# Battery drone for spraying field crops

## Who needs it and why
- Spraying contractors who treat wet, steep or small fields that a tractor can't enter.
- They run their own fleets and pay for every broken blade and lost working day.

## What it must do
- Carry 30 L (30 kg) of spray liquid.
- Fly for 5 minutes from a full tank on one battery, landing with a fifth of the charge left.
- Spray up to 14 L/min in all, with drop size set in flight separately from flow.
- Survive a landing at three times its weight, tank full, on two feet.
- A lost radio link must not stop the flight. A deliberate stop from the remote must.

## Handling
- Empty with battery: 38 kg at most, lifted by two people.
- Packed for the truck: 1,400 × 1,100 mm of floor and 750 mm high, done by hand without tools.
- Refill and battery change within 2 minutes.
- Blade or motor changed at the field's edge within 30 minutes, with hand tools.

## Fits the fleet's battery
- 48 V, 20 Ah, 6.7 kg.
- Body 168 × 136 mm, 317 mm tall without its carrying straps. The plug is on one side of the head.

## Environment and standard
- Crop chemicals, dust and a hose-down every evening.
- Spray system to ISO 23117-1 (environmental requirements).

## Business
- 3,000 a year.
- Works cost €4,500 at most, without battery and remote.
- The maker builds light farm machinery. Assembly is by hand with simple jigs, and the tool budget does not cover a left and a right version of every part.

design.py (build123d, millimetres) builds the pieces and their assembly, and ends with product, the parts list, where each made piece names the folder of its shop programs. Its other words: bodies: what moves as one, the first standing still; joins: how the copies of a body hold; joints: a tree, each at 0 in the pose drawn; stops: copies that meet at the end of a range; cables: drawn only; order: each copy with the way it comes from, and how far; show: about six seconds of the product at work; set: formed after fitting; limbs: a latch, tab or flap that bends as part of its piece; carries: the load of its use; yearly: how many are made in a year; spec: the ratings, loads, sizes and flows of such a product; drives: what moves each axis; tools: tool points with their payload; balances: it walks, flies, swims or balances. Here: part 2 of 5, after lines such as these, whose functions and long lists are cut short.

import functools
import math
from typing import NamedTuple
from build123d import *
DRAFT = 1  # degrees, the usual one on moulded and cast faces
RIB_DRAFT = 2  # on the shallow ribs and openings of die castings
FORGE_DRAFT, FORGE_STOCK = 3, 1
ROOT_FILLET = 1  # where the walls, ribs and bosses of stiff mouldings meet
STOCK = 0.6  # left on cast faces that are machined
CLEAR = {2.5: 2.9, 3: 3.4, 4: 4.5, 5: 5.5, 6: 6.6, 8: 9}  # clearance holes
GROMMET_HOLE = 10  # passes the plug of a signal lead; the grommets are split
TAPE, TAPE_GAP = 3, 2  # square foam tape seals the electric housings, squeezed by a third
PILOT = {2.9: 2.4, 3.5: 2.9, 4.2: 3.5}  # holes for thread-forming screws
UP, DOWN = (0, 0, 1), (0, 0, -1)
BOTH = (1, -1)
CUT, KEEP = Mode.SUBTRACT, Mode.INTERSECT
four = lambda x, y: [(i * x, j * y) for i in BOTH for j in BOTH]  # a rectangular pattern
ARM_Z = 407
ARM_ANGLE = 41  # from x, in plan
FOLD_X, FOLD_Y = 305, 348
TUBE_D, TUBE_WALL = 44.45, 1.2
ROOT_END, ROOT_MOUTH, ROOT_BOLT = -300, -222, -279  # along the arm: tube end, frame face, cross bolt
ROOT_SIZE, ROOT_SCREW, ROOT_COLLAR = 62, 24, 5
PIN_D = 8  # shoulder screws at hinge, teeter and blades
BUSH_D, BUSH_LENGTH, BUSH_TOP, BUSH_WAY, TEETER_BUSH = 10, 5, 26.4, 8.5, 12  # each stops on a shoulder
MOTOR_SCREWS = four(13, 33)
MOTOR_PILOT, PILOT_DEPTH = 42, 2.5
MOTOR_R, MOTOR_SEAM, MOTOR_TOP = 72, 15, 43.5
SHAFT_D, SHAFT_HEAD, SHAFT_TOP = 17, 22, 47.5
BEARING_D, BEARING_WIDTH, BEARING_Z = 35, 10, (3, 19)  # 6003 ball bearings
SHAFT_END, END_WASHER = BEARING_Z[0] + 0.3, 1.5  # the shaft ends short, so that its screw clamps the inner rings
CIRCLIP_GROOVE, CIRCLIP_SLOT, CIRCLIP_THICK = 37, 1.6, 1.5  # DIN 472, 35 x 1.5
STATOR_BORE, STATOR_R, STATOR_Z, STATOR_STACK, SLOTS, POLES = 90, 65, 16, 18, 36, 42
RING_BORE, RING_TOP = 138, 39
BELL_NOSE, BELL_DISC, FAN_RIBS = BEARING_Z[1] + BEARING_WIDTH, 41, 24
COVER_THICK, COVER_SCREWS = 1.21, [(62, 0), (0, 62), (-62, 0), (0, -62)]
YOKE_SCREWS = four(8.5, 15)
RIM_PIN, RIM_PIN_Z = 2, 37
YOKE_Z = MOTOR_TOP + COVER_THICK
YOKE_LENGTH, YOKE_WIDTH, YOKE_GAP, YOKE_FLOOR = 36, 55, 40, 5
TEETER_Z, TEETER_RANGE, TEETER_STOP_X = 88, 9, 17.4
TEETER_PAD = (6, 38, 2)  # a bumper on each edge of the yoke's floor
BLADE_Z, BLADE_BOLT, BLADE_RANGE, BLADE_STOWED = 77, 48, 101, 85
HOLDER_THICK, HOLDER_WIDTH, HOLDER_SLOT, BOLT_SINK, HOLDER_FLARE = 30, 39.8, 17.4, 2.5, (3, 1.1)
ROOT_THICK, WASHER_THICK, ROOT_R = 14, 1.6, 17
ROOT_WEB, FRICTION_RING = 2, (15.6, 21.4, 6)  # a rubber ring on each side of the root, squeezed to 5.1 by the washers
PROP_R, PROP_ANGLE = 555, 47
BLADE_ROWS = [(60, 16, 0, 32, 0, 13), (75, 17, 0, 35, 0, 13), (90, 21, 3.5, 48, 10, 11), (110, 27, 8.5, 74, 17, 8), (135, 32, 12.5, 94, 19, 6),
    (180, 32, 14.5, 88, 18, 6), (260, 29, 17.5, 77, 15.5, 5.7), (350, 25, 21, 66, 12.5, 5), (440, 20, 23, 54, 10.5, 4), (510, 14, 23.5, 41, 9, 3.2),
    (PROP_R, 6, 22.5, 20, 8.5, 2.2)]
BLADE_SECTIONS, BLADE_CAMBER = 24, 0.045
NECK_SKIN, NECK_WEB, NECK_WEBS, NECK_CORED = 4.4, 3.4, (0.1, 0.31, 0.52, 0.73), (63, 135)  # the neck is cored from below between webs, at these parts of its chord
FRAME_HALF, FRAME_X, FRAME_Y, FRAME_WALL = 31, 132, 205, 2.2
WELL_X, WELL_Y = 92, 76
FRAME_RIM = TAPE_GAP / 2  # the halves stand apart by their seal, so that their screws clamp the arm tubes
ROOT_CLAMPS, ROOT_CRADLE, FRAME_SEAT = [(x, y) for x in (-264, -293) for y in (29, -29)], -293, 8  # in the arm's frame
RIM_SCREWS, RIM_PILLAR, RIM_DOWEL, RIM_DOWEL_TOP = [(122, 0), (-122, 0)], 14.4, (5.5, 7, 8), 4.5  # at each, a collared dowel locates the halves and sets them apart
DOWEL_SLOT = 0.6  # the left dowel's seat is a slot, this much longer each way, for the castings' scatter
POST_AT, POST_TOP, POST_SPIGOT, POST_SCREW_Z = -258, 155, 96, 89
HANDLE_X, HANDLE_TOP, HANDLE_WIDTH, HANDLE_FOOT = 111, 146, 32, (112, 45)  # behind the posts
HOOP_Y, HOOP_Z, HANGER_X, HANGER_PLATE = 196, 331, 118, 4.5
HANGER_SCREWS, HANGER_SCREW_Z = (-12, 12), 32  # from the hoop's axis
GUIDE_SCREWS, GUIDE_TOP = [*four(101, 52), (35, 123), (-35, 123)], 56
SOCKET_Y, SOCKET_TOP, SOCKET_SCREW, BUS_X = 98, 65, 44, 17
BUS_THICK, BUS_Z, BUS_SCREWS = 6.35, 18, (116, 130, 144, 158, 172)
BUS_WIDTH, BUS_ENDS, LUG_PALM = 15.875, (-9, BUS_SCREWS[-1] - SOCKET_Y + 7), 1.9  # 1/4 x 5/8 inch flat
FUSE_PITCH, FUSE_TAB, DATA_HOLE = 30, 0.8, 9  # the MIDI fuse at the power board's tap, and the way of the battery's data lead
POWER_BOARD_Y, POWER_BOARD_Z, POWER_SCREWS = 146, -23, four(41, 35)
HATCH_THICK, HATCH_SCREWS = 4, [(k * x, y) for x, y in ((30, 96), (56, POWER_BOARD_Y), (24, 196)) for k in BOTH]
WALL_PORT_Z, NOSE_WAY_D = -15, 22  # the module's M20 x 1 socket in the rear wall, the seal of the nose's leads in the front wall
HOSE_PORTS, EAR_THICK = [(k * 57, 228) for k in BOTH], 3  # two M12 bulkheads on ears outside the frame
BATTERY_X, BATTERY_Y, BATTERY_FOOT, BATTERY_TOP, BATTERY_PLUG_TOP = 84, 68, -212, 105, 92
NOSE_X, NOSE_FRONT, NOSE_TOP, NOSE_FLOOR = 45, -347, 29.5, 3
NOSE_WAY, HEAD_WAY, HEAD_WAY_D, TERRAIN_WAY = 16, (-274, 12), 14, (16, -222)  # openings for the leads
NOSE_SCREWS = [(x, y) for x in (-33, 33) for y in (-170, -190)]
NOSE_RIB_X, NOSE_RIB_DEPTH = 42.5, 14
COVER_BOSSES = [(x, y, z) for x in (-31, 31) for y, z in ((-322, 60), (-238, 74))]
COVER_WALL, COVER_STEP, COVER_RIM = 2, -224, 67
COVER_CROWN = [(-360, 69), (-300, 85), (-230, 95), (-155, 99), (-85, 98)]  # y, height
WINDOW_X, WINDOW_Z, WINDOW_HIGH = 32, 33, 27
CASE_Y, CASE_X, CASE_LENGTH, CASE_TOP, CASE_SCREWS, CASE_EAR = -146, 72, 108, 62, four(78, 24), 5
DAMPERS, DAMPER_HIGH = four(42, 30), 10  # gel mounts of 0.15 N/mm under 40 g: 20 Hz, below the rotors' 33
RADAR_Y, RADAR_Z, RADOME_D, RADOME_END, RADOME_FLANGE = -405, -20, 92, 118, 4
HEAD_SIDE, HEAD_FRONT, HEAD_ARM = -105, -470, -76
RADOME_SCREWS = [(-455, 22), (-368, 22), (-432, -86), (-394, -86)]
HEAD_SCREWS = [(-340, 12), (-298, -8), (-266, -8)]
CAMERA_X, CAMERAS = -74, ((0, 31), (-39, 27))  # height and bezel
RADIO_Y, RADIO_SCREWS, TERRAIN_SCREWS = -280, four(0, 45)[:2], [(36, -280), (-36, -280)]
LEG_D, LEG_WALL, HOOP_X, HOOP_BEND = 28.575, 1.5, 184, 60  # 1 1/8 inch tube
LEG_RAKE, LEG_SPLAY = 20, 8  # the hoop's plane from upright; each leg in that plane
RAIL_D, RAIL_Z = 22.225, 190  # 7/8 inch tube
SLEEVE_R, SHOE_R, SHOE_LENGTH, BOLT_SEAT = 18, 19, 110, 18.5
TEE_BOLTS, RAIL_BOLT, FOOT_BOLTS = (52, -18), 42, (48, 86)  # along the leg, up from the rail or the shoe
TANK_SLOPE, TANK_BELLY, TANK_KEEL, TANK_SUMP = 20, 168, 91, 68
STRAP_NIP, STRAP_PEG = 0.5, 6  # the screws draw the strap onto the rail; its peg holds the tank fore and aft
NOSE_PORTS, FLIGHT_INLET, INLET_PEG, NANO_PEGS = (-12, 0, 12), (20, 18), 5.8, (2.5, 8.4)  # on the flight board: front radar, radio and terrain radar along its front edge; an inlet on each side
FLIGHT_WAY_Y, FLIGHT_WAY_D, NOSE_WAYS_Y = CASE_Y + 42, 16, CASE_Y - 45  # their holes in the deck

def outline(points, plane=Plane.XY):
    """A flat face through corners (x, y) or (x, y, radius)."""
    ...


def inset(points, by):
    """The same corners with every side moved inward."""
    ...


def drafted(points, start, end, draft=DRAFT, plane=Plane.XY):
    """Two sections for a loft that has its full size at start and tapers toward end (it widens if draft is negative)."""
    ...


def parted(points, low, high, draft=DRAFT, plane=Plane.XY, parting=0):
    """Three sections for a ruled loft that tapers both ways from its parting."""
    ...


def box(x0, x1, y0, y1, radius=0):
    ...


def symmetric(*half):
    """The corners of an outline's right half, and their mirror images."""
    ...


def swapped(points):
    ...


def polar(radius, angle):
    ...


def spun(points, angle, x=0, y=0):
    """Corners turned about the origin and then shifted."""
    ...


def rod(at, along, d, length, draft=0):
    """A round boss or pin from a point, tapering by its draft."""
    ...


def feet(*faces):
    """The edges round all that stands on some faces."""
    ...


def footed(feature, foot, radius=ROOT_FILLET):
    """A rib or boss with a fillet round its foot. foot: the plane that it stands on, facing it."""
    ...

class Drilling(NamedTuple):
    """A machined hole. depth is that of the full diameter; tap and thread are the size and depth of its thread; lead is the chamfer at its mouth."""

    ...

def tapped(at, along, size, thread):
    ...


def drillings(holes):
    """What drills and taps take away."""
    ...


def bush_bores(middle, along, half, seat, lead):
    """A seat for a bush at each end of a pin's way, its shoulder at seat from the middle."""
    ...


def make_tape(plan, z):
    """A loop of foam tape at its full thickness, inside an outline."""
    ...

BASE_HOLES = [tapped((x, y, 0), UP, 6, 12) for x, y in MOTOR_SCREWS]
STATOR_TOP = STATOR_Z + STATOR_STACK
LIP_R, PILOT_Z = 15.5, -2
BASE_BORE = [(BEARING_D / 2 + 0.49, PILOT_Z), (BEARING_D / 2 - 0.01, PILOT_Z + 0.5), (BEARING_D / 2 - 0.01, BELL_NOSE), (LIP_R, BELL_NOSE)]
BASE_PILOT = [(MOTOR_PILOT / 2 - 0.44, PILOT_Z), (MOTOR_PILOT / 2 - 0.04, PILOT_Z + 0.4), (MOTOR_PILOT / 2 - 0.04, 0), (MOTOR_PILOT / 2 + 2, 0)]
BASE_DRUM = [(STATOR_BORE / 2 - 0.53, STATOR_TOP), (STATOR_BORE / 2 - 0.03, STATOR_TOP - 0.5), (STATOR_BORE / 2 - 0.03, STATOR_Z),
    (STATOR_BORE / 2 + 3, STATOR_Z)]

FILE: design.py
def make_motor_base(machined=True):
    """A vented dish with the bearing boss and the stator's drum. The lip above the bearings takes the rotor's thrust, a circlip under them its weight."""
    r, seat, bore = MOTOR_R, STATOR_BORE / 2, BEARING_D / 2 - STOCK
    with BuildPart() as base:
        section = [(bore + 0.1, PILOT_Z), (bore - 0.4, BELL_NOSE - STOCK), (0, BELL_NOSE - STOCK), (0, BELL_NOSE + 2), (20.6, BELL_NOSE + 2), (21.4, 2.5),
            (seat - 3, 2.5), (seat - 2.2, STATOR_TOP), (seat + 0.4, STATOR_TOP), (seat + 0.8, STATOR_Z + STOCK), (seat + 1.8, STATOR_Z + STOCK),
            (seat + 2.2, 2.5), (r - 4.5, 2.5), (r - 2.4, 5), (r - 2, MOTOR_SEAM), (r - 0.3, MOTOR_SEAM), (r, 4), (r - 3, 0), (MOTOR_PILOT / 2 + STOCK, 0),
            (MOTOR_PILOT / 2 + 0.4, PILOT_Z)]
        revolve(outline(section, Plane.XZ), Axis.Z)
        for x, y in MOTOR_SCREWS:
            add(rod((x, y, 2), UP, 10.4, 15, 2))
            loft(drafted(spun(box(20, seat - 1.5, -1.7, 1.7), math.degrees(math.atan2(y, x))), 2, 24, 1.5))
        for angle in (0, 180):
            loft(drafted(spun(box(20, seat - 1.5, -1.7, 1.7), angle), 2, 24, 1.5))
        for k in range(8):
            loft(drafted(spun([(50, -15, 3), (62, -19, 3), (65, 0, 40), (62, 19, 3), (50, 15, 3)], 45 * k), 0, 3, -RIB_DRAFT), mode=CUT)
        if machined:
            for profile, close in ((BASE_BORE, [(0, BELL_NOSE), (0, PILOT_Z)]), (BASE_PILOT, [(BASE_PILOT[-1][0], PILOT_Z)]),
                (BASE_DRUM, [(BASE_DRUM[-1][0], STATOR_TOP)])):
                revolve(outline(profile + close, Plane.XZ), Axis.Z, mode=CUT)
            add([rod((0, 0, BELL_NOSE), UP, 2 * LIP_R, 2), rod((0, 0, BEARING_Z[0]), DOWN, CIRCLIP_GROOVE, CIRCLIP_SLOT), *drillings(BASE_HOLES)], mode=CUT)
    return base.part


def make_stator():
    """Wound stator, 130 x 18, 36 slots."""
    with BuildPart() as stator:
        with BuildSketch(Plane.XY.offset(STATOR_Z)):
            Circle(STATOR_R)
            Circle(STATOR_BORE / 2, mode=CUT)
            with PolarLocations(58, SLOTS, 180 / SLOTS):
                Rectangle(16, 1.6, mode=CUT)
        extrude(amount=STATOR_STACK)
        with BuildSketch(Plane.XY.offset(STATOR_Z - 3.5)):
            with PolarLocations(56.5, SLOTS):
                Rectangle(12, 6.6)
        extrude(amount=STATOR_STACK + 7)
    return stator.part


def rim_pin_holes(r, d):
    """Two pins back up the glue between magnet ring and bell."""
    return [Drilling((*polar(r, angle), RIM_PIN_Z), (*polar(-1, angle), 0), d, 3.5, reamed=True) for angle in (45, 225)]


def make_magnet_ring():
    """Steel ring with 42 magnets."""
    with BuildPart() as ring:
        revolve(outline(box(RING_BORE / 2, MOTOR_R, MOTOR_SEAM + 0.6, RING_TOP), Plane.XZ), Axis.Z)
        with BuildSketch(Plane.XY.offset(STATOR_Z)):
            with PolarLocations(STATOR_R + 2.7, POLES):
                Rectangle(4, 8)
        extrude(amount=STATOR_STACK)
        add(drillings(rim_pin_holes(MOTOR_R, RIM_PIN)), mode=CUT)
    return ring.part


BELL_HOLES = [*(tapped((x, y, MOTOR_TOP), DOWN, 5, 13) for x, y in YOKE_SCREWS), *(tapped((x, y, MOTOR_TOP), DOWN, 3, 6.5) for x, y in COVER_SCREWS),
    *rim_pin_holes(RING_BORE / 2, RIM_PIN - 0.02)]
BELL_SPIGOT = STATOR_TOP + 1
BELL_BORE = [(SHAFT_D / 2 + 0.28, BELL_NOSE), (SHAFT_D / 2 - 0.015, BELL_NOSE + 0.3), (SHAFT_D / 2 - 0.015, MOTOR_TOP)]
BELL_RIM = [(RING_BORE / 2 - 0.53, BELL_SPIGOT), (RING_BORE / 2 - 0.03, BELL_SPIGOT + 0.5), (RING_BORE / 2 - 0.03, RING_TOP), (MOTOR_R + 1, RING_TOP)]


def make_motor_bell(machined=True):
    """Carries the magnet ring. Its ribs and the cover make the cooling fan."""
    r, spigot, under = MOTOR_R, RING_BORE / 2, BELL_DISC - 2
    with BuildPart() as bell:
        section = [(7.9, BELL_NOSE - STOCK), (7.5, BELL_DISC), (0, BELL_DISC), (0, MOTOR_TOP), (23.5, MOTOR_TOP), (24, BELL_DISC), (r, BELL_DISC),
            (r - 0.1, RING_TOP - STOCK), (spigot + STOCK, RING_TOP - STOCK), (spigot + 0.4, BELL_SPIGOT), (spigot - 2, BELL_SPIGOT), (spigot - 2.3, under),
            (11.6, under), (11.2, BELL_NOSE - STOCK)]
        revolve(outline(section, Plane.XZ), Axis.Z)
        for x, y in YOKE_SCREWS:
            add(rod((x, y, under), DOWN, 10.4, 7, 2))
            loft(drafted(spun(box(10, 15, -2.4, 2.4), math.degrees(math.atan2(y, x))), under, under - 6.5, 2))
        add([rod((x, y, MOTOR_TOP), DOWN, 3.6, 9, DRAFT) for x, y in YOKE_SCREWS], mode=CUT)
        for k in range(8):
            loft(drafted(spun([(30, -7, 3), (53, -15, 3), (53, 15, 3), (30, 7, 3)], 22.5 + 45 * k), BELL_DISC, under, -RIB_DRAFT), mode=CUT)
        for k in range(FAN_RIBS):  # every third runs in to the hub, between the windows
            loft(drafted(spun(box(56 if k % 3 else 23, r - 1, -1, 1), 360 * k / FAN_RIBS), BELL_DISC, MOTOR_TOP, RIB_DRAFT))
        add([rod((x, y, BELL_DISC), UP, 8.2, MOTOR_TOP - BELL_DISC, RIB_DRAFT) for x, y in COVER_SCREWS])
        if machined:
            revolve(outline([(0, BELL_NOSE - 1), (12, BELL_NOSE - 1), (12, BELL_NOSE), *BELL_BORE, (0, MOTOR_TOP)], Plane.XZ), Axis.Z, mode=CUT)
            revolve(outline([*BELL_RIM, (r + 1, BELL_SPIGOT)], Plane.XZ), Axis.Z, mode=CUT)
            add(drillings(BELL_HOLES), mode=CUT)
    return bell.part


def make_motor_cover():
    """Lies on the bell's ribs and closes the fan."""
    with BuildPart() as cover:
        with BuildSketch():
            Circle(MOTOR_R)
            Circle(SHAFT_HEAD / 2 + 0.1, mode=CUT)
            for places, size in ((YOKE_SCREWS, 5), (COVER_SCREWS, 3)):
                with Locations(*places):
                    Circle(CLEAR[size] / 2, mode=CUT)
        extrude(amount=COVER_THICK)
    return cover.part


SHAFT_HOLE = tapped((0, 0, SHAFT_END), UP, 6, 15)
SHAFT_PROFILE = [(SHAFT_D / 2 - 0.5, SHAFT_END), (SHAFT_D / 2, SHAFT_END + 0.5), (SHAFT_D / 2, MOTOR_TOP), (SHAFT_HEAD / 2 - 0.02, MOTOR_TOP),
    (SHAFT_HEAD / 2 - 0.02, SHAFT_TOP - 0.5), (SHAFT_HEAD / 2 - 0.52, SHAFT_TOP)]


def make_motor_shaft():
    """Its head takes the rotor's thrust, and centres cover and yoke."""
    with BuildPart() as shaft:
        revolve(outline([(0, SHAFT_END), *SHAFT_PROFILE, (0, SHAFT_TOP)], Plane.XZ), Axis.Z)
        add(drillings([SHAFT_HOLE]), mode=CUT)
    return shaft.part


# ======== Propeller

HOLDER_UNDER = BLADE_Z - HOLDER_THICK / 2
YOKE_SEAT = YOKE_Z + YOKE_FLOOR
TEETER_PAD_TOP = TEETER_Z - (TEETER_Z - HOLDER_UNDER + TEETER_STOP_X * math.sin(math.radians(TEETER_RANGE))) / math.cos(math.radians(TEETER_RANGE))
TEETER_STOP_Z = TEETER_PAD_TOP - TEETER_PAD[2]
YOKE_HOLES = [
    *(Drilling((x, y, TEETER_STOP_Z), DOWN, CLEAR[5], TEETER_STOP_Z - YOKE_Z + 1) for x, y in YOKE_SCREWS),
    *(Drilling((x, y, TEETER_STOP_Z), DOWN, 9.5, TEETER_STOP_Z - YOKE_SEAT, flat=True) for x, y in YOKE_SCREWS),
    Drilling((0, 0, TEETER_STOP_Z), DOWN, SHAFT_HEAD, TEETER_STOP_Z - YOKE_Z + 1, reamed=True),
]
TEETER_HOLES = [Drilling((0, YOKE_WIDTH / 2, TEETER_Z), (0, -1, 0), PIN_D, YOKE_WIDTH + 1, reamed=True, lead=0.5)]
YOKE_FLATS, YOKE_LEAD = TEETER_Z - 10, TEETER_Z + 9


def make_hub_yoke(machined=True):
    """The fork on the motor. The bumpers on its floor end the holder's rocking."""
    half, side, top = YOKE_LENGTH / 2, YOKE_WIDTH / 2, TEETER_Z + 11
    with BuildPart() as yoke:
        loft(drafted(box(-half, half, -side - 3.7, side + 3.7, 4), YOKE_Z - FORGE_STOCK, top, FORGE_DRAFT))
        extrude(outline(symmetric((half + 2, YOKE_Z - (0 if machined else FORGE_STOCK)), (half + 2, TEETER_Z - 4), (0, top + 3, 11)), Plane.XZ), 40,
            both=True, mode=KEEP)
        extrude(outline(symmetric((YOKE_GAP / 2 - 3.2, TEETER_STOP_Z + 1, 3), (YOKE_GAP / 2 - 0.6, top + 3)), Plane.YZ), 40, both=True, mode=CUT)
        if machined:
            extrude(outline(symmetric((YOKE_GAP / 2, TEETER_STOP_Z), (YOKE_GAP / 2, YOKE_LEAD), (YOKE_GAP / 2 + 3, YOKE_LEAD + 3)), Plane.YZ), 40, both=True, mode=CUT)
            for k in BOTH:
                extrude(outline(box(*sorted((k * side, k * 40)), YOKE_FLATS, top + 3), Plane.YZ), 40, both=True, mode=CUT)
            add(drillings(YOKE_HOLES + TEETER_HOLES), mode=CUT)
    return yoke.part


HOLDER_SLOT_END, HOLDER_CORNER, HOLDER_END, BOLT_GRIP = BLADE_BOLT - ROOT_R - 3, 5, BLADE_BOLT + 16, HOLDER_THICK - 2 * BOLT_SINK
BOLT_SINKS = [Drilling((x, 0, BLADE_Z + k * HOLDER_THICK / 2), (0, 0, -k), 15, BOLT_SINK, flat=True) for x, k in four(BLADE_BOLT, 1)]
HOLDER_HOLES = [
    *bush_bores((0, 0, TEETER_Z), (0, 1, 0), HOLDER_WIDTH / 2, HOLDER_WIDTH / 2 - TEETER_BUSH, 0.5),
    *(Drilling((k * BLADE_BOLT, 0, BLADE_Z + BOLT_GRIP / 2), DOWN, PIN_D, BOLT_GRIP + 1, reamed=True, lead=0.5) for k in BOTH),
]


def make_blade_holder(machined=True):
    """The rocking bar, with a fork for a blade at each end. The forks' flared mouths squeeze the blades' washers in."""
    side, top, end, slot, (reach, flare) = HOLDER_WIDTH / 2 + 1.9, HOLDER_UNDER + HOLDER_THICK, HOLDER_END, HOLDER_SLOT / 2, HOLDER_FLARE
    fork = swapped(symmetric((slot, HOLDER_SLOT_END, HOLDER_CORNER), (slot, end - reach), (slot + 2 * flare, end + reach)))
    with BuildPart() as holder:
        loft(parted(symmetric((22, -side, 10), (end, -16, 14), (end, 16, 14), (22, side, 10)), HOLDER_UNDER, top, FORGE_DRAFT, parting=BLADE_Z), ruled=True)
        with BuildPart():
            loft(drafted(box(-21, 21, -side + 0.9, side - 0.9, 2), top, top + 10, FORGE_DRAFT))
            extrude(outline(symmetric((19, top), (0, TEETER_Z + 11, 12)), Plane.XZ), 30, both=True, mode=KEEP)
        loft(drafted(box(-24, 24, -12.5, 12.5, 6), HOLDER_UNDER, TEETER_Z - 8, 5), mode=CUT)
        if machined:
            for k in BOTH:
                extrude(outline([(k * p[0], BLADE_Z + p[1], *p[2:]) for p in fork], Plane.XZ), 30, both=True, mode=CUT)
                extrude(outline(box(-80, 80, *sorted((k * HOLDER_WIDTH / 2, k * 30))), Plane.XY.offset(HOLDER_UNDER - 1)), 50, mode=CUT)
            add(drillings(BOLT_SINKS + HOLDER_HOLES), mode=CUT)
    return holder.part


def between(rows, at):
    """A row at any place along a table, on a smooth curve through its rows that doesn't overshoot them."""
    rates = [[(v - u) / (b[0] - a[0]) for u, v in zip(a, b)] for a, b in zip(rows, rows[1:])]
    slopes = [rates[0], *([2 * p * q / (p + q) if p * q > 0 else 0 for p, q in zip(a, b)] for a, b in zip(rates, rates[1:])), rates[-1]]
    k = max(i for i in range(len(rows) - 1) if rows[i][0] <= at)
    h = rows[k + 1][0] - rows[k][0]
    t = (at - rows[k][0]) / h
    return [(1 + 2 * t) * (1 - t) ** 2 * a + t * (1 - t) ** 2 * h * p + t * t * (3 - 2 * t) * b + t * t * (t - 1) * h * q
        for a, b, p, q in zip(rows[k], rows[k + 1], slopes[k], slopes[k + 1])]


def camber_point(s, radius, ahead, height, chord, pitch, thick):
    """On a section's middle line, at the part s of its chord. The camber fades out with the pitch at the root."""
    return Vector(radius - BLADE_BOLT, *spun([(-s * chord, 4 * BLADE_CAMBER * min(pitch / 6, 1) * chord * s * (1 - s))], pitch, ahead, height)[0])


def skin_point(s, row, side):
    """On a section's upper (1) or lower (-1) face."""
    return camber_point(s, *row) + (0, 0, side * max(row[-1] * 1.3 * math.sqrt(s) * (1 - s), 0.45 if 0.5 < s < 1 else 0))


def airfoil(row):
    """A blade section: an upper and a lower curve from the leading edge to the trailing edge."""
    sides = [[skin_point(s, row, k) for s in (0, 0.015, 0.06, 0.15, 0.3, 0.5, 0.7, 0.88, 0.984, 1)] for k in BOTH]
    return Face(Wire([Edge.make_spline(points, parameters=[0, 0.05, 0.13, 0.24, 0.39, 0.56, 0.73, 0.875, 0.968, 1]) for points in sides]))


def neck_pocket(front, rear):
    """Between two webs of the neck. The skin above it thickens outward, until the pocket runs out."""
    (start, end), sections = NECK_CORED, []
    for k in range(9):
        row = between(BLADE_ROWS, start + (end - start) * k / 8)
        skin, edge = NECK_SKIN + 2 * (k / 8) ** 4, NECK_WEB / 2 / row[3]
        a, b = (skin_point(s, row, 1) - (0, 0, skin) for s in (front + edge, rear - edge))
        sections.append(Wire.make_polygon([p + (0.03 * p.Z, 0, 0) for p in (a, b, b + (0, -0.4, -12), a + (0, 0.4, -12))]))
    return Solid.make_loft(sections)


def blade_rows():
    """The sections, closer together toward the root."""
    first, places = BLADE_ROWS[0][0], [k / BLADE_SECTIONS for k in range(BLADE_SECTIONS + 1)]
    return [between(BLADE_ROWS, first + (PROP_R - first) * (0.45 * u + 0.55 * u * u)) for u in places]


@functools.cache
def make_blade(hand):
    """Along x from its bolt. hand: 1 turns anticlockwise, seen from above."""
    t = ROOT_THICK / 2
    with BuildPart() as blade:
        if hand > 0:
            loft([airfoil(row) for row in blade_rows()])
            loft(parted([(-ROOT_R, -ROOT_R, ROOT_R - 0.5), (14, -ROOT_R, 2), (14, ROOT_R, 2), (-ROOT_R, ROOT_R, ROOT_R - 0.5)], -t, t, 2), ruled=True)
            for k in BOTH:
                loft(drafted([(3.4 - ROOT_R, 3.4 - ROOT_R, 13), (11, 3.4 - ROOT_R, 2), (11, ROOT_R - 3.4, 2), (3.4 - ROOT_R, ROOT_R - 3.4, 13)], k * ROOT_WEB,
                    k * t, -2), mode=CUT)
            add([rod((0, 0, 0), (0, 0, k), 16, t, 2) for k in BOTH])
            add([neck_pocket(*webs) for webs in zip(NECK_WEBS, NECK_WEBS[1:])], mode=CUT)
            add([rod((0, 0, 0), (0, 0, k), PIN_D + 0.1, t, -0.6) for k in BOTH], mode=CUT)
        else:
            add(mirror(make_blade(1), Plane.XZ, mode=Mode.PRIVATE))
    return blade.part


# ======== Centre frame

CORNERS = [(-1, -1), (1, -1), (-1, 1), (1, 1)]  # front left, front right, rear left, rear right


def arm_frame(sx, sy):
    """An arm's frame in the centre frame."""
    return Pos(sx * FOLD_X, sy * FOLD_Y) * Rot(0, 0, math.degrees(math.atan2(sy * math.sin(math.radians(ARM_ANGLE)), sx * math.cos(math.radians(ARM_ANGLE)))))


def on_arm(corner, x, y, z=0):
    return tuple((arm_frame(*corner) * Pos(x, y, z)).position)


def frame_plan():
    slope = math.tan(math.radians(ARM_ANGLE))
    (ax, ay, _), (bx, by, _) = (on_arm((1, 1), ROOT_MOUTH, k * ROOT_SIZE / 2) for k in (-1, 1))
    quarter = [(FRAME_X, ay - (ax - FRAME_X) * slope, 8), (ax, ay, 4), (bx, by, 4), (bx - (by - FRAME_Y) / slope, FRAME_Y, 8)]
    return symmetric(*((x, -y, r) for x, y, r in reversed(quarter)), *quarter)


CLAMP_SCREWS = [on_arm(c, x, y)[:2] for c in CORNERS for x, y in ROOT_CLAMPS]
FRAME_SCREWS = [*CLAMP_SCREWS, *RIM_SCREWS]
POSTS = [on_arm(c, POST_AT, 0)[:2] for c in CORNERS]
SPIGOT_R = 13.5 - (POST_SCREW_Z - FRAME_HALF) * math.tan(math.radians(DRAFT))
LUG_FACE = HOOP_Y - HANGER_PLATE + (ARM_Z - FRAME_HALF - HOOP_Z) * math.tan(math.radians(DRAFT))


def hanger_frame(sx, sy):
    """On the hoop's axis, x along it, z up, y outward. It leans with the draft of the frame's lug."""
    return Pos(sx * HANGER_X, sy * HOOP_Y, HOOP_Z - ARM_Z) * Rot(0, 0, 0 if sy > 0 else 180) * Rot(-DRAFT, 0, 0)


def collar_holes(side):
    return [tapped(on_arm(c, ROOT_MOUTH, k * ROOT_SCREW, side * ROOT_SCREW), tuple(-Plane(arm_frame(*c)).x_dir), 4, 9) for c in CORNERS for k in BOTH]


def wall_port(sy):
    """On the outside of the lower frame's front or rear wall: z outward, y up."""
    return Pos(0, sy * FRAME_Y, -FRAME_RIM) * Rot(0, 0, 0 if sy < 0 else 180) * Rot(90 + DRAFT, 0, 0) * Pos(0, WALL_PORT_Z + FRAME_RIM)


def tube_seats():
    return [arm_frame(*c) * rod((ROOT_END - 4, 0, 0), (1, 0, 0), TUBE_D, ROOT_MOUTH - ROOT_END + 8) for c in CORNERS]


def frame_shell(side, pillar, bosses):
    """What both halves share: deck, walls, screw pillars, battery well and the cradles of the arm tubes. side: 1 above, -1 below."""
    rim, deck, inside, well = side * FRAME_RIM, side * FRAME_HALF, side * (FRAME_HALF - FRAME_WALL), box(-WELL_X, WELL_X, -WELL_Y, WELL_Y, 12)
    with BuildPart(mode=Mode.PRIVATE) as room:
        loft(drafted(inset(frame_plan(), FRAME_WALL), rim, inside))
        for x, y in FRAME_SCREWS:
            r, to_end, to_side = (RIM_PILLAR if (x, y) in RIM_SCREWS else pillar) / 2, FRAME_Y - abs(y), FRAME_X - abs(x)
            if min(to_end, to_side) < 12:  # a pillar by a wall runs into it
                angle = math.copysign(90, y) if to_end < to_side else 90 - math.copysign(90, x)
                loft(drafted(spun([(-r, -r, r - 0.1), (10, -r), (10, r), (-r, r, r - 0.1)], angle, x, y), inside, 0, 1.5), mode=CUT)
            else:
                add(rod((x, y, inside), (0, 0, -side), pillar, abs(inside), 1.5), mode=CUT)
    with BuildPart(mode=Mode.PRIVATE) as shell:
        loft(drafted(frame_plan(), rim, deck))
        add(room.part, mode=CUT)
        loft(drafted(inset(well, -FRAME_WALL), rim, inside, -DRAFT))
        loft(drafted(well, rim, deck, -DRAFT), mode=CUT)
        ribs = [box(ROOT_MOUTH - 6.5, ROOT_MOUTH - 1.5, -29, 29), box(ROOT_CRADLE - 2, ROOT_CRADLE + 2, -29, 29),
            box(ROOT_BOLT - 4.6, ROOT_BOLT + 4.6, -4.6, 4.6, 4)]
        add([arm_frame(*c) * Solid.make_loft([f.outer_wire() for f in drafted(rib, rim, inside, -DRAFT)]) for c in CORNERS for rib in ribs])
        add([Solid.make_loft([f.outer_wire() for f in drafted(box(x - 1, x + 1, *sorted((k * (WELL_Y + 1.5), k * (FRAME_Y - 1.5)))), inside - side * 3.8 - 1.2,
            inside, -3)]) for x, k in four(41, 1)])
        add([rod((x, y, inside), (0, 0, -side), d, high, 1.5) for x, y, d, high in bosses])
        add(tube_seats(), mode=CUT)
    return shell.part


def make_rim_seal(way):
    """Foam tape on the lower frame's rim, from one arm tube to the next: the stretch that lies furthest along an axis."""
    with BuildPart() as tape:
        add(make_tape(inset(frame_plan(), 0.1), -FRAME_RIM))
        add(tube_seats(), mode=CUT)
    return tape.solids().sort_by(way)[-1]

def make_hollow_dowel():
    """The end at z = 0 is pressed in; the other has a lead-in."""
    (bore, r), long, collar = (d / 2 for d in RIM_DOWEL[:2]), RIM_DOWEL[2], RIM_DOWEL_TOP - FRAME_RIM
    return turned((bore, 0), (r - 0.2, 0), (r + 0.025, 0.4), (r + 0.025, collar), (6, collar), (6, collar + TAPE_GAP), (r, collar + TAPE_GAP), (r, long - 0.5),
        (r - 0.3, long), (bore, long))


def make_well_seal():
    return make_tape(inset(box(-WELL_X, WELL_X, -WELL_Y, WELL_Y, 12), -TAPE - 0.1), -FRAME_RIM - 0.2)


UPPER_HOLES = [
    *(tapped((x, y, FRAME_RIM), UP, 5, 13) for x, y in FRAME_SCREWS),
    *(Drilling((x, y, FRAME_RIM), UP, RIM_DOWEL[1], RIM_DOWEL_TOP - FRAME_RIM, flat=True) for x, y in RIM_SCREWS),
    *(tapped(on_arm(c, ROOT_BOLT, 0, FRAME_HALF), DOWN, 5, 11) for c in CORNERS),
    *collar_holes(1),
    *(Drilling((x, y + math.copysign(SPIGOT_R, y), POST_SCREW_Z), (0, -math.copysign(1, y), 0), PILOT[2.9], 5) for x, y in POSTS),
    *(Drilling((x + math.copysign(4, x), y, HANDLE_FOOT[1]), (-math.copysign(1, x), 0, 0), 4.5, 9) for x, y in four(HANDLE_X, HANDLE_FOOT[0])),
]
DECK_SCREWS = [*GUIDE_SCREWS, *((x, CASE_Y + y) for x, y in CASE_SCREWS + DAMPERS), *((k * SOCKET_SCREW, SOCKET_Y) for k in BOTH)]
UPPER_HOLES += [tapped((x, y, FRAME_HALF), DOWN, 4, 10) for x, y in DECK_SCREWS]
FLIGHT_WAYS, NOSE_WAYS = [(k * FLIGHT_INLET[0], FLIGHT_WAY_Y) for k in BOTH], [(x, NOSE_WAYS_Y) for x in NOSE_PORTS]
DECK_HOLES = [*((*at, FLIGHT_WAY_D) for at in FLIGHT_WAYS), *((*at, GROMMET_HOLE) for at in NOSE_WAYS), *((k * BUS_X, SOCKET_Y, 20) for k in BOTH),
    (0, SOCKET_Y, DATA_HOLE)]


def make_upper_frame(machined=True):
    """With the spigots of the antenna posts and the lugs of the handles. One rib is notched for the bus carrier's wing."""
    with BuildPart() as frame:
        add(frame_shell(1, 11, [(x, y, 8.6, 5) for x, y in DECK_SCREWS]))
        add([rod((x, y, FRAME_HALF), UP, 27, POST_SPIGOT - FRAME_HALF, DRAFT) for x, y in POSTS])
        add([rod((x, y, FRAME_HALF - FRAME_WALL), UP, 22.6, POST_SPIGOT - FRAME_HALF, DRAFT) for x, y in POSTS], mode=CUT)
        for x, y in POSTS:
            loft(drafted(box(x - 2.8, x + 2.8, *sorted(y + math.copysign(r, y) for r in (8.2, 11.4))), POST_SPIGOT - FRAME_WALL + 0.5, POST_SCREW_Z - 5))
        for x, y in four(HANDLE_X, HANDLE_FOOT[0]):
            loft(drafted(box(x - 3.2, x + 3.2, y - 7, y + 7, 1), FRAME_HALF, HANDLE_FOOT[1] + 7))
        add([rod((x, y, POST_SPIGOT - FRAME_WALL), UP, 6, 3, -RIB_DRAFT) for x, y in POSTS] + [rod((x, y, FRAME_HALF - FRAME_WALL), UP, d, 3, -RIB_DRAFT)
            for x, y, d in DECK_HOLES], mode=CUT)
        loft(drafted(box(38, 44, BUS_SCREWS[-1] - 18, BUS_SCREWS[-1] + 11), BUS_Z + BUS_THICK + 2.2, BUS_Z, -3), mode=CUT)
        add([rod((x, y, FRAME_RIM), UP, 3.8, 12, DRAFT) for x, y in FRAME_SCREWS] + [rod((x, y, FRAME_HALF), DOWN, 6, 12, 2) for x, y in FRAME_SCREWS], mode=CUT)
        if machined:
            add(drillings(UPPER_HOLES), mode=CUT)
    return frame.part


HATCH_WAY = box(-48, 48, POWER_BOARD_Y - 42, POWER_BOARD_Y + 42, 4)
LOWER_HOLES = [
    *(Drilling(on_arm(c, ROOT_BOLT, 0, -FRAME_HALF), UP, CLEAR[5], 11) for c in CORNERS),
    *collar_holes(-1),
    *(tapped((x, y, -FRAME_HALF), UP, 5, 11) for x, y in NOSE_SCREWS),
    *(tapped((x, y, -FRAME_HALF), UP, 4, 10) for x, y in HATCH_SCREWS),
    *(tapped(tuple((hanger_frame(*c) * Pos(x, -HANGER_PLATE, HANGER_SCREW_Z)).position), tuple(-Plane(hanger_frame(*c)).y_dir), 6, 11) for c in CORNERS
        for x in HANGER_SCREWS),
    *(Drilling(tuple(wall_port(sy).position), tuple(-Plane(wall_port(sy)).z_dir), d, 4) for sy, d in ((-1, NOSE_WAY_D), (1, 20.5))),
]


def make_lower_frame(machined=True):
    """With the lugs from which the spray module hangs, the ears for its hoses, and the hatch's opening under the bus bars."""
    with BuildPart() as frame:
        add(frame_shell(-1, RIM_PILLAR, [*((x, y, 10, 7) for x, y in NOSE_SCREWS), *((x, y, 8.6, 5) for x, y in HATCH_SCREWS)]))
        loft(drafted(HATCH_WAY, -FRAME_HALF, -20, -DRAFT), mode=CUT)
        for sx, sy in CORNERS:
            loft(drafted(box(sx * HANGER_X - 20, sx * HANGER_X + 20, *sorted((sy * LUG_FACE, sy * (LUG_FACE - 9)))), -FRAME_HALF,
                HOOP_Z - ARM_Z + HANGER_SCREW_Z - 8))
        for x, y in HOSE_PORTS:
            loft(drafted(spun([(-17, FRAME_Y - 1.5 - y), (17, FRAME_Y - 1.5 - y), (13, 13, 12), (-13, 13, 12)], 0, x, y), -FRAME_RIM, -FRAME_RIM - EAR_THICK))
            add(rod((x, y, -FRAME_RIM), DOWN, 12.3, EAR_THICK, -DRAFT), mode=CUT)
        add([rod((x, y, -FRAME_HALF), UP, 10.2, FRAME_HALF - FRAME_SEAT, DRAFT)
            for x, y in FRAME_SCREWS] + [rod((x, y, -FRAME_SEAT), UP, CLEAR[5] + 0.3, FRAME_SEAT, DRAFT) for x, y in FRAME_SCREWS], mode=CUT)
        (right, (x, y)), r, depth = RIM_SCREWS, RIM_DOWEL[1] / 2 + 0.15, RIM_DOWEL[2] - RIM_DOWEL_TOP
        add(rod((*right, -FRAME_RIM), DOWN, 2 * r, depth, DRAFT), mode=CUT)
        with BuildSketch(Plane((x, y, -FRAME_RIM), x_dir=(1, 0, 0), z_dir=DOWN)):
            SlotCenterToCenter(2 * DOWEL_SLOT, 2 * r)
        extrude(amount=depth, taper=DRAFT, mode=CUT)
        if machined:
            add(drillings(LOWER_HOLES), mode=CUT)
    return frame.part


HATCH_SEAL = inset(HATCH_WAY, -TAPE - 1)


def make_service_hatch():
    """Carries the power board; a groove in its rim holds the seal. With it off, a straight key reaches every lug on the bus bars."""
    z, floor, bosses = -FRAME_HALF, 2 - FRAME_HALF - HATCH_THICK, [(x, POWER_BOARD_Y + y) for x, y in POWER_SCREWS]
    with BuildPart() as groove:
        loft(drafted(inset(HATCH_SEAL, -0.5), z, z - TAPE_GAP, 3))
        loft(drafted(inset(HATCH_SEAL, TAPE + 0.5), z, z - TAPE_GAP, -3), mode=CUT)
        fillet(groove.edges().group_by(Axis.Z)[0], 0.4)
    with BuildPart() as tray:
        loft(drafted(inset(HATCH_WAY, 2.4), floor, z + 4, -DRAFT))
        fillet(tray.edges().group_by(Axis.Z)[0], ROOT_FILLET)
    with BuildPart() as hatch:
        loft(drafted(inset(HATCH_WAY, -7), z, z - HATCH_THICK, 2))
        add([rod((x, y, z), DOWN, 11, HATCH_THICK, 2) for x, y in HATCH_SCREWS])
        loft(drafted(inset(HATCH_WAY, 0.4), z, z + 4, 2))
        add([tray.part, groove.part], mode=CUT)
        add([footed(rod((x, y, floor), UP, 7, POWER_BOARD_Z - floor, DRAFT), Plane.XY.offset(floor)) for x, y in bosses])
        add([rod((x, y, POWER_BOARD_Z), DOWN, PILOT[2.9] + 0.1, 9, 0.6) for x, y in bosses] + [rod((x, y, z), DOWN, CLEAR[4], HATCH_THICK, -DRAFT)
            for x, y in HATCH_SCREWS], mode=CUT)
    return hatch.part


POST_R = 16.5 - (POST_SCREW_Z - FRAME_HALF - 8) * math.tan(math.radians(DRAFT))
POST_HOLES = [Drilling((0, -POST_R, POST_SCREW_Z), (0, 1, 0), 3.2, 4)]


def make_antenna_post(machined=True):
    """A radome that slides over its antenna and the frame's spigot."""
    z = FRAME_HALF
    with BuildPart() as post:
        outside = [(22, z), (21.9, z + 4, 1.5), (16.5, z + 8, 2), (15.15, z + 85), (14.7, z + 86), (13.9, POST_TOP, 1.5), (0, POST_TOP)]
        revolve(outline([*outside, (0, POST_TOP - 2), (11.1, POST_TOP - 2), (12.4, POST_SPIGOT + 1), (13.6, z + 6), (18.5, z + 2.5), (19, z)],
            Plane.XZ), Axis.Z)
        for k in BOTH:
            extrude(outline([(k * 15, POST_TOP - 14), (k * 13.1, POST_TOP - 11), (k * 12.8, POST_TOP), (k * 15, POST_TOP)], Plane.XZ), 15, both=True, mode=CUT)
        if machined:
            add(drillings(POST_HOLES), mode=CUT)
    return post.part


HANDLE_SCREWS = [(*HANDLE_FOOT, 3), (45, HANDLE_TOP - 15, 0)]  # a head at +x, a pilot at -x; the lower pair grips the frame's lugs


def make_handle_half():
    """Drawn flat: x along the frame, y up, z outward from the joint. Two make a handle."""
    half, y, wall = HANDLE_WIDTH / 2, HANDLE_FOOT[0], 2.4
    arch = lambda by, foot: [(y + 26 - by, foot), (72 - by * 0.55, HANDLE_TOP - by, 34 - by), (by * 0.55 - 72, HANDLE_TOP - by, 34 - by), (by - y - 26, foot),
        (10 - y - by, foot), (-55 - by * 0.55, HANDLE_TOP - 29 + by, 14 + by), (55 + by * 0.55, HANDLE_TOP - 29 + by, 14 + by), (y - 10 + by, foot)]
    floor = Plane((0, 0, half - wall), z_dir=DOWN)
    with BuildPart() as handle:
        loft([outline(arch(by, FRAME_HALF + foot), Plane.XY.offset(at))
            for at, by, foot in ((0, 0, 0), (half - 8, 0.6, 0.2), (half - 2.5, 3.5, 0.3), (half, 9, 0.4))], ruled=True)
        loft([outline(arch(by + wall + 0.3, FRAME_HALF), Plane.XY.offset(at))
            for at, by in ((0, 0), (half - 8.7, 0.6), (half - 6, 1.6), (half - 4.3, 3.1), (half - 3, 5.3), (half - wall, 7.6))], ruled=True, mode=CUT)
        for x, v, seat in HANDLE_SCREWS:
            add([footed(rod((k * x, v, seat), UP, d, half - 2 - seat, -DRAFT), floor, 2 * ROOT_FILLET) for k, d in ((1, 12.4), (-1, 8.4))])
            add([rod((x, v, seat + 4), UP, 8.6, half, -DRAFT), rod((x, v, seat), UP, 4.5, 4, -DRAFT),
                rod((-x, v, seat), UP, PILOT[4.2] + 0.1, half - wall - seat, 0.6)], mode=CUT)
    return handle.part


LATCH_Y, LATCH_ROOT, LATCH_PLAY = SOCKET_Y + 17, FRAME_HALF + 6, 0.5


def make_battery_guide():
    """A collar in the well. The battery's head rests on its front lip and on the socket; the finger at the rear holds it down."""
    z, bore = FRAME_HALF, box(-BATTERY_X - 0.6, BATTERY_X + 0.6, -BATTERY_Y - 0.6, BATTERY_Y + 0.6, 9)
    with BuildPart() as finger:
        barb = spun([(2.2, 14), (0.4, 14), (0, 9), (-3.6, 1), (-3.6, 0), (-0.6, 0)], 0, LATCH_Y, BATTERY_PLUG_TOP + LATCH_PLAY)
        extrude(outline([(LATCH_Y, z + 3), (LATCH_Y + 3, z + 3), *barb], Plane.YZ), 20, both=True)
        loft(drafted(box(-13, 13, 0, 2 * LATCH_Y), z + 3, BATTERY_PLUG_TOP + 14), mode=KEEP)
    with BuildPart() as guide:
        loft(parted(inset(bore, -3.6), z - 55, GUIDE_TOP, parting=z), ruled=True)
        loft(drafted(box(-108, 108, -WELL_Y - 5, WELL_Y + 4, 12), z, z + 3))
        loft(drafted(box(-40, 40, -BATTERY_Y - 3.7, -BATTERY_Y - 1), GUIDE_TOP - 1, SOCKET_TOP))
        loft(drafted(box(-64, 64, WELL_Y, LATCH_Y + 16, 6), z, z + 3))
        loft(drafted(box(-44, 44, LATCH_Y + 13, LATCH_Y + 15.6, 1), z + 3, z + 12))
        loft(parted(bore, z - 55, SOCKET_TOP, -0.6, parting=z), ruled=True, mode=CUT)
        extrude(outline(box(-54, 54, SOCKET_Y - 16, LATCH_Y, 2), Plane.XY.offset(z)), 3, mode=CUT)
        add(finger.part)
        add([rod((x, y, z), UP, CLEAR[4], 3) for x, y in GUIDE_SCREWS], mode=CUT)
    return guide.part


BUS_HOLES = [Drilling((0, 0, BUS_THICK), DOWN, CLEAR[6], BUS_THICK + 1), *(tapped((0, y - SOCKET_Y, BUS_THICK), DOWN, 5, BUS_THICK + 2) for y in BUS_SCREWS)]


def make_bus_bar():
    """Along y from the socket's stud."""
    with BuildPart() as bar:
        extrude(outline(box(-BUS_WIDTH / 2, BUS_WIDTH / 2, *BUS_ENDS)), BUS_THICK)
        add(drillings(BUS_HOLES), mode=CUT)
    return bar.part


FUSE_POST, FUSE_INSERT = (BUS_X + FUSE_PITCH, BUS_SCREWS[-1] - SOCKET_Y), (6.5, 5.8)


def make_bus_carrier():
    """Lies between the bars and the deck, on the socket's two posts. Its channels keep the bars apart; the post on its wing takes the fuse's far end."""
    z, end, (u, v) = BUS_Z + BUS_THICK, BUS_ENDS[1] + 2, FUSE_POST
    with BuildPart() as carrier:
        loft(drafted([(-29.5, -13, 3), (29.5, -13, 3), (29.5, v - 16, 3), (u + 8, v - 8, 3), (u + 8, end, 3), (-29.5, end, 3)], z, z + 1.8))
        for x in (i * BUS_X + j * (BUS_WIDTH / 2 + 0.9 + ROOT_FILLET) for i in BOTH for j in BOTH):
            loft(drafted(box(x - 0.9, x + 0.9, 12, end - 3, 0.6), z, z - 4))
        for y in (14, end / 2, end - 5):
            loft(drafted(box(-27, 27, y - 0.9, y + 0.9, 0.6), z + 1.8, FRAME_HALF - FRAME_WALL - 0.2))
        add(rod((u, v, z), DOWN, 13, BUS_THICK, DRAFT))
        fillet(feet(*carrier.faces()), ROOT_FILLET)
        add([rod((u, v, BUS_Z), UP, FUSE_INSERT[0] - 0.08, BUS_THICK + 2), rod((0, 0, z), UP, DATA_HOLE, 2, -DRAFT), *(rod((k * BUS_X, 0, z), UP, 19.3, 2, -DRAFT) for k in BOTH)], mode=CUT)
    return carrier.part


# ======== Nose

NOSE_UNDER = -FRAME_HALF - NOSE_FLOOR
NOSE_HOLES = [
    *(tapped((-NOSE_X, y, z), (1, 0, 0), 5, 11) for y, z in HEAD_SCREWS),
    *(tapped((x, RADIO_Y + y, NOSE_UNDER + 8), DOWN, 4, 10) for x, y in RADIO_SCREWS),
    *(tapped((x, y, NOSE_UNDER), UP, 4, 10) for x, y in TERRAIN_SCREWS),
    Drilling((-NOSE_X, *HEAD_WAY), (1, 0, 0), HEAD_WAY_D, 5),
]


def make_nose_tray(machined=True):
    """Laps under the frame, with two ribs under the lap. Its left wall is flat, for the camera head, and runs on to the radome."""
    floor, rear, low = -FRAME_HALF, -FRAME_Y - 0.5, NOSE_UNDER - NOSE_RIB_DEPTH
    with BuildPart() as ribs:
        for k in BOTH:
            loft(drafted(box(k * NOSE_RIB_X - 2, k * NOSE_RIB_X + 2, -256, -165), NOSE_UNDER, low - 1))
        extrude(outline([(-255, NOSE_UNDER), (-218, low), (-182, low), (-166, NOSE_UNDER)], Plane.YZ), 50, both=True, mode=KEEP)
    with BuildPart() as tray:
        loft(drafted(box(-NOSE_X - 2, NOSE_X + 1, NOSE_FRONT - 1, rear, 9), NOSE_UNDER, NOSE_TOP))
        loft(drafted(box(-NOSE_X - 3, 4 - NOSE_X, NOSE_FRONT - 5.7, NOSE_FRONT + 9), NOSE_UNDER, NOSE_TOP, 0.6))
        extrude(outline(box(-NOSE_X - 2, NOSE_X + 1, rear - 12, -161, 6), Plane.XY.offset(NOSE_UNDER)), NOSE_FLOOR)
        split(bisect_by=Plane.YZ.offset(-NOSE_X))
        add(ribs.part)
        loft(drafted(box(3 - NOSE_X, NOSE_X - 3, NOSE_FRONT + 3, rear - 4, 5), floor, NOSE_TOP, -DRAFT), mode=CUT)
        loft(drafted(box(-NOSE_WAY, NOSE_WAY, rear - 8, rear + 3), floor + 2, NOSE_TOP, -2), mode=CUT)
        for y, z in HEAD_SCREWS:
            loft(drafted(box(1.5 - NOSE_X, 8.5 - NOSE_X, y - 4.6 if y > NOSE_FRONT + 10 else NOSE_FRONT + 1.2, y + 4.6), floor, z + 6))
        add([rod((x, y, floor), UP, 15, z - floor, 0.6) for x, y, z in COVER_BOSSES])
        add([rod((x, y, floor), UP, 8.6, 5, 2) for x, y in [*TERRAIN_SCREWS, *((x, RADIO_Y + y) for x, y in RADIO_SCREWS)]])
        add([rod((x, y, NOSE_UNDER), UP, 11, z - 3 - NOSE_UNDER, 0.6) for x, y, z in COVER_BOSSES] + [rod((x, y, z - 3), UP, 3.8, 3)
            for x, y, z in COVER_BOSSES], mode=CUT)
        add([rod((x, y, NOSE_UNDER), UP, d, NOSE_FLOOR) for x, y, d in [*((x, y, CLEAR[5]) for x, y in NOSE_SCREWS), (*TERRAIN_WAY, GROMMET_HOLE)]], mode=CUT)
        add(rod((*TERRAIN_WAY, floor), DOWN, GROMMET_HOLE + 3, NOSE_FLOOR - FRAME_WALL), mode=CUT)
        if machined:
            add(drillings(NOSE_HOLES), mode=CUT)
    return tray.part


COVER_PLAN = symmetric((NOSE_X, NOSE_FRONT, 10), (NOSE_X + 0.5, COVER_STEP + 2, 4), (76, -208, 4), (76, -190, 10), (50, -118, 20), (47, -96, 8))
WINDOW = box(-WINDOW_X, WINDOW_X, WINDOW_Z, WINDOW_Z + WINDOW_HIGH, 5)


def crown(under):
    """The sections of all that lies under the cover's top, less a wall."""
    sections = []
    for y, z in COVER_CROWN:
        top = Edge.make_spline([Vector(x, y, z - under * (1 + abs(x) / 400) - drop)
            for x, drop in ((-84, 27), (-63, 14), (-42, 5), (0, 0), (42, 5), (63, 14), (84, 27))])
        sections.append(Face(Wire([top, *Wire.make_polygon([top.end_point(), (84, y, 0), (-84, y, 0), top.start_point()], close=False).edges()])))
    return sections


def hood(wall):
    with BuildPart(mode=Mode.PRIVATE) as skin:
        loft(drafted(inset(COVER_PLAN, wall), NOSE_TOP, 105, 1.5))
        loft(crown(wall), mode=KEEP)
        fillet(skin.faces().sort_by(Axis.Z)[-1].edges(), 3.5 - wall)
    return skin.part


def make_red_cover():
    """A crowned hood on four pillars. It sits on the nose, and its shoulders reach back over the avionics case."""
    with BuildPart() as pillars:
        add([rod((x, y, z), UP, 7, 30, -0.6) for x, y, z in COVER_BOSSES])
        loft(crown(COVER_WALL / 2), mode=KEEP)
    with BuildPart() as cover:
        add(hood(0))
        add(hood(COVER_WALL), mode=CUT)
        add(pillars.part)
        extrude(outline([(COVER_STEP - 6, NOSE_TOP), (COVER_STEP - 3, COVER_RIM), (-80, COVER_RIM), (-80, 0), (COVER_STEP - 6, 0)], Plane.YZ), 90,
            both=True, mode=CUT)
        loft(drafted(WINDOW, -NOSE_FRONT + 1, -NOSE_FRONT - 6, 3, Plane.XZ), mode=CUT)
        add([rod((x, y, z), UP, PILOT[3.5] + 0.1, 13.5, 0.6) for x, y, z in COVER_BOSSES], mode=CUT)
    return cover.part


GRILLE_FRAME = Pos(0, NOSE_FRONT + COVER_WALL, NOSE_TOP) * Rot(90 - 1.5, 0, 0) * Pos(0, WINDOW_Z + WINDOW_HIGH / 2 - NOSE_TOP)


def make_grille():
    """Drawn flat, its face toward +z."""
    with BuildPart() as grille:
        extrude(outline(box(-WINDOW_X - 2, WINDOW_X + 2, -WINDOW_HIGH / 2 - 2, WINDOW_HIGH / 2 + 2, 6)), -2)
        with GridLocations(4.6, 7.6, 12, 3):
            Box(2.4, 5.6, 6, mode=CUT)
    return grille.part


CASE_PLAN, CASE_RIM = box(-CASE_X, CASE_X, -CASE_LENGTH / 2, CASE_LENGTH / 2, 10), FRAME_HALF + TAPE_GAP


def make_avionics_case():
    """The shield over the flight board, about its own middle. It stands on four feet, its rim on foam tape."""
    z = CASE_RIM
    with BuildPart() as case:
        loft(drafted(CASE_PLAN, z, CASE_TOP, 2))
        fillet(case.edges().group_by(Axis.Z)[-1], 3)
        for x, y in CASE_SCREWS:
            loft(drafted(box(*sorted((x * 0.88, x + math.copysign(6, x))), y - 6, y + 6, 4), z, FRAME_HALF + CASE_EAR, RIB_DRAFT))
        add([rod((x, y, z), DOWN, 9.6, TAPE_GAP, 3) for x, y in CASE_SCREWS])
        loft(drafted(inset(CASE_PLAN, 1.6), z, CASE_TOP - 1.8, 2), mode=CUT)
        for x in range(-60, 61, 10):
            loft(drafted(box(x - 1, x + 1, -44, 44), CASE_TOP, CASE_TOP + 2.8, RIB_DRAFT))
        add([rod((x, y, FRAME_HALF), UP, CLEAR[4], CASE_EAR, -DRAFT) for x, y in CASE_SCREWS], mode=CUT)
    return case.part


HEAD_PLAN = [(HEAD_FRONT, 28, 8), (HEAD_FRONT, -60, 10), (-442, -92, 8), (-384, -92, 8), (-353, -44, 14), (-353, 28, 8)]
CAMERA_FRAME = Pos(-NOSE_X, HEAD_FRONT, 0) * Rot(0, 0, -DRAFT) * Pos(CAMERA_X + NOSE_X, 0, 0)  # on the head's drafted face
HEAD_WALL, CAMERA_BORE, RADAR_SCREWS, RADAR_SEAT = 2.2, 20.5, [(RADAR_Y + 4, RADAR_Z + k * 38) for k in BOTH], -NOSE_X - 8
HEAD_HOLES = [
    *(tapped((-NOSE_X, y, z), (-1, 0, 0), 4, 10) for y, z in RADOME_SCREWS),
    *(tapped((RADAR_SEAT, y, z), (-1, 0, 0), 4, 10) for y, z in RADAR_SCREWS),
    *(Drilling(tuple((CAMERA_FRAME * Pos(0, 0, z)).position), tuple(Plane(CAMERA_FRAME).y_dir), CAMERA_BORE, 4) for z, _ in CAMERAS),
]


def make_camera_head(machined=True):
    """Open toward +x, where radome and nose close it. The fins on its outer side cool the radar."""
    face, wall, arm = -NOSE_X, HEAD_WALL, box(-362, -226, -22, 27, 8)
    with BuildPart() as head:
        loft(drafted(HEAD_PLAN, face, HEAD_SIDE, plane=Plane.YZ))
        loft(drafted(arm, face, HEAD_ARM, plane=Plane.YZ))
        loft(drafted(inset(HEAD_PLAN, wall), face, HEAD_SIDE + wall, plane=Plane.YZ), mode=CUT)
        loft(drafted(inset(arm, wall), face, HEAD_ARM + wall, plane=Plane.YZ), mode=CUT)
        for z in range(-35, 36, 7):
            reach = math.sqrt(42**2 - z * z)
            loft(drafted(box(RADAR_Y - reach, RADAR_Y + reach, RADAR_Z + z - 1.4, RADAR_Z + z + 1.4), HEAD_SIDE, HEAD_SIDE - 12, 2, Plane.YZ))
        for x, (y, z) in [*((face, at) for at in RADOME_SCREWS), (RADAR_SEAT, RADAR_SCREWS[0])]:
            loft(drafted(box(y - 3.4, y + 3.4, *sorted((z - math.copysign(3.4, z), 26 if z > 0 else -90)), 1), x, HEAD_SIDE + wall, -0.6, Plane.YZ))
        add(rod((RADAR_SEAT, *RADAR_SCREWS[1]), (-1, 0, 0), 8, RADAR_SEAT - HEAD_SIDE - wall, -0.6))
        add([rod((face, y, z), (-1, 0, 0), 14, face - HEAD_ARM - wall, -DRAFT) for y, z in HEAD_SCREWS])
        add([rod((face - 5, y, z), (-1, 0, 0), 9.6, 30, -DRAFT) for y, z in HEAD_SCREWS] + [rod((face, y, z), (-1, 0, 0), CLEAR[5], 5, -DRAFT)
            for y, z in HEAD_SCREWS], mode=CUT)
        if machined:
            add(drillings(HEAD_HOLES), mode=CUT)
    return head.part


def make_radome():
    """The drum across the nose. Its flange closes the camera head."""
    face, r, wall = -NOSE_X, RADOME_D / 2, 2
    with BuildPart() as radome:
        extrude(outline(HEAD_PLAN, Plane.YZ.offset(face)), RADOME_FLANGE)
        add(rod((face, RADAR_Y, RADAR_Z), (1, 0, 0), RADOME_D + 2, RADOME_END - face, 0.6))
        fillet(feet(*radome.faces()), ROOT_FILLET)
        fillet(radome.edges().group_by(Axis.X)[-1], 7)
        revolve(outline([(face, 0), (face, r + 1 - wall), (RADOME_END - wall, r - 0.7 - wall, 5), (RADOME_END - wall, 0)], Plane((0, RADAR_Y, RADAR_Z))),
            Axis((0, RADAR_Y, RADAR_Z), (1, 0, 0)), mode=CUT)
        add([rod((face, y, z), (1, 0, 0), CLEAR[4], RADOME_FLANGE) for y, z in RADOME_SCREWS], mode=CUT)
    return radome.part


# ======== Legs

LEG_DOWN = Vector(math.sin(math.radians(LEG_SPLAY)), 0, -math.cos(math.radians(LEG_SPLAY)))  # the right leg, in the hoop's plane
leg_length = lambda z: (HOOP_Z - z) / math.cos(math.radians(LEG_RAKE)) / -LEG_DOWN.Z  # from the hoop's corner to a height
LEG_LENGTH = leg_length(SHOE_R) - 26
BEND_REACH = HOOP_BEND * math.tan(math.radians(45 - LEG_SPLAY / 2))


def hoop_frame(sy):
    """x along the hoop's top, z up its plane, y outward."""
    return Pos(0, sy * HOOP_Y, HOOP_Z) * Rot(0, 0, 0 if sy > 0 else 180) * Rot(LEG_RAKE, 0, 0)


def leg_frame(sx, sy, z):
    """On a leg's axis at a height: y up the leg, z across the plane of leg and rail."""
    down = Vector(sx * sy * LEG_DOWN.X, 0, LEG_DOWN.Z)
    at, up = (hoop_frame(sy) * Pos(Vector(sx * sy * HOOP_X, 0, 0) + down * leg_length(z))).position, -(hoop_frame(sy) * Plane((0, 0, 0),
        z_dir=down).location).z_axis.direction
    inward = Vector(0, -sy, 0)
    across = (inward - up * inward.dot(up)).normalized()
    return Plane(at, x_dir=across, z_dir=across.cross(up)).location


TEE_ANGLE = math.degrees(math.asin(math.sin(math.radians(LEG_RAKE)) * -LEG_DOWN.Z))  # of the rail, above square to the leg
RAIL_X, RAIL_Y, _ = leg_frame(1, 1, RAIL_Z).position
RAIL_END = RAIL_Y - 21


def through_leg(sx, z, along):
    """A bolt hole in the hoop's own frame."""
    place = Plane(hoop_frame(1).inverse() * leg_frame(sx, 1, z) * Pos(0, along, LEG_D / 2))
    return Drilling(tuple(place.origin), tuple(-place.z_dir), CLEAR[5], LEG_D + 1)


HANGER_WAY = Vector(0, *polar(1, -LEG_RAKE - DRAFT))
HOOP_HOLES = [
    *(through_leg(k, z, along) for k in BOTH for z, bolts in ((RAIL_Z, TEE_BOLTS), (SHOE_R, FOOT_BOLTS)) for along in bolts),
    *(Drilling(tuple(Vector(k * HANGER_X, 0, 0) + HANGER_WAY * LEG_D / 2), tuple(-HANGER_WAY), CLEAR[5], LEG_D + 1) for k in BOTH),
]


def make_leg_hoop():
    with BuildPart() as hoop:
        with BuildLine(Plane.XZ) as path:
            foot = (HOOP_X + LEG_DOWN.X * LEG_LENGTH, LEG_DOWN.Z * LEG_LENGTH)
            FilletPolyline((-foot[0], foot[1]), (-HOOP_X, 0), (HOOP_X, 0), foot, radius=HOOP_BEND)
        with BuildSketch(Plane(path.line @ 0, z_dir=path.line % 0)):
            Circle(LEG_D / 2)
            Circle(LEG_D / 2 - LEG_WALL, mode=CUT)
        sweep()
        add(drillings(HOOP_HOLES), mode=CUT)
    return hoop.part


RAIL_ACROSS = Plane(leg_frame(1, 1, RAIL_Z)).z_dir
RAIL_HOLES = [Drilling(tuple(Vector(0, k * (RAIL_Y - RAIL_BOLT), 0) + RAIL_ACROSS * RAIL_D / 2), tuple(-RAIL_ACROSS), CLEAR[5], RAIL_D + 1) for k in BOTH]
PEG_WAY = Vector(math.sin(math.radians(TANK_SLOPE)), 0, -math.cos(math.radians(TANK_SLOPE)))
RAIL_HOLES.append(Drilling(tuple(PEG_WAY * RAIL_D / 2), tuple(-PEG_WAY), STRAP_PEG + 0.2, 3))


def make_rail():
    with BuildPart() as rail:
        with BuildSketch(Plane.XZ):
            Circle(RAIL_D / 2)
            Circle(RAIL_D / 2 - LEG_WALL, mode=CUT)
        extrude(amount=RAIL_END, both=True)
        add(drillings(RAIL_HOLES), mode=CUT)
    return rail.part


def barrel(start, end, radius, turn, round_ends=False):
    """A round body along x, turned about z. Its ends are drafted or round."""
    rim = [(start, radius, radius - 0.01), (end, radius, radius - 0.01)] if round_ends else [(start + 0.6, radius), (end - 0.6, radius)]
    return Rot(0, 0, turn) * Solid.revolve(outline([(start, 0), *rim, (end, 0)]), 360, Axis.X).rotate(Axis.X, -90)


def bolt_seats(places, side):
    """Flat seats and holes for through bolts: (x, y, height)."""
    return [rod((x, y, side * (high - 6)), (0, 0, side), 12, 6, 5) for x, y, high in places], [rod((x, y, 0), (0, 0, side), CLEAR[5] - 0.2, high, -0.6)
        for x, y, high in places]


TEE_SEATS = [*((0, y, BOLT_SEAT) for y in TEE_BOLTS), (*polar(RAIL_BOLT, TEE_ANGLE), BOLT_SEAT - 2.5)]
FOOT_SEATS = [(0, y, BOLT_SEAT) for y in FOOT_BOLTS]


def make_tee_half(side):
    """The leg runs along y, the rail leaves toward +x. side: 1 is the half above z = 0."""
    seats, holes = bolt_seats(TEE_SEATS, side)
    with BuildPart() as tee:
        add([barrel(-33, 62, SLEEVE_R, 90), barrel(-33.5, -27, SLEEVE_R + 1.2, 90), barrel(0, 56, RAIL_D / 2 + 3.4, TEE_ANGLE), *seats])
        split(bisect_by=Plane.XY, keep=Keep.TOP if side > 0 else Keep.BOTTOM)
        add([barrel(-40, 70, LEG_D / 2, 90), barrel(0, 60, RAIL_D / 2, TEE_ANGLE), *holes], mode=CUT)
    return tee.part
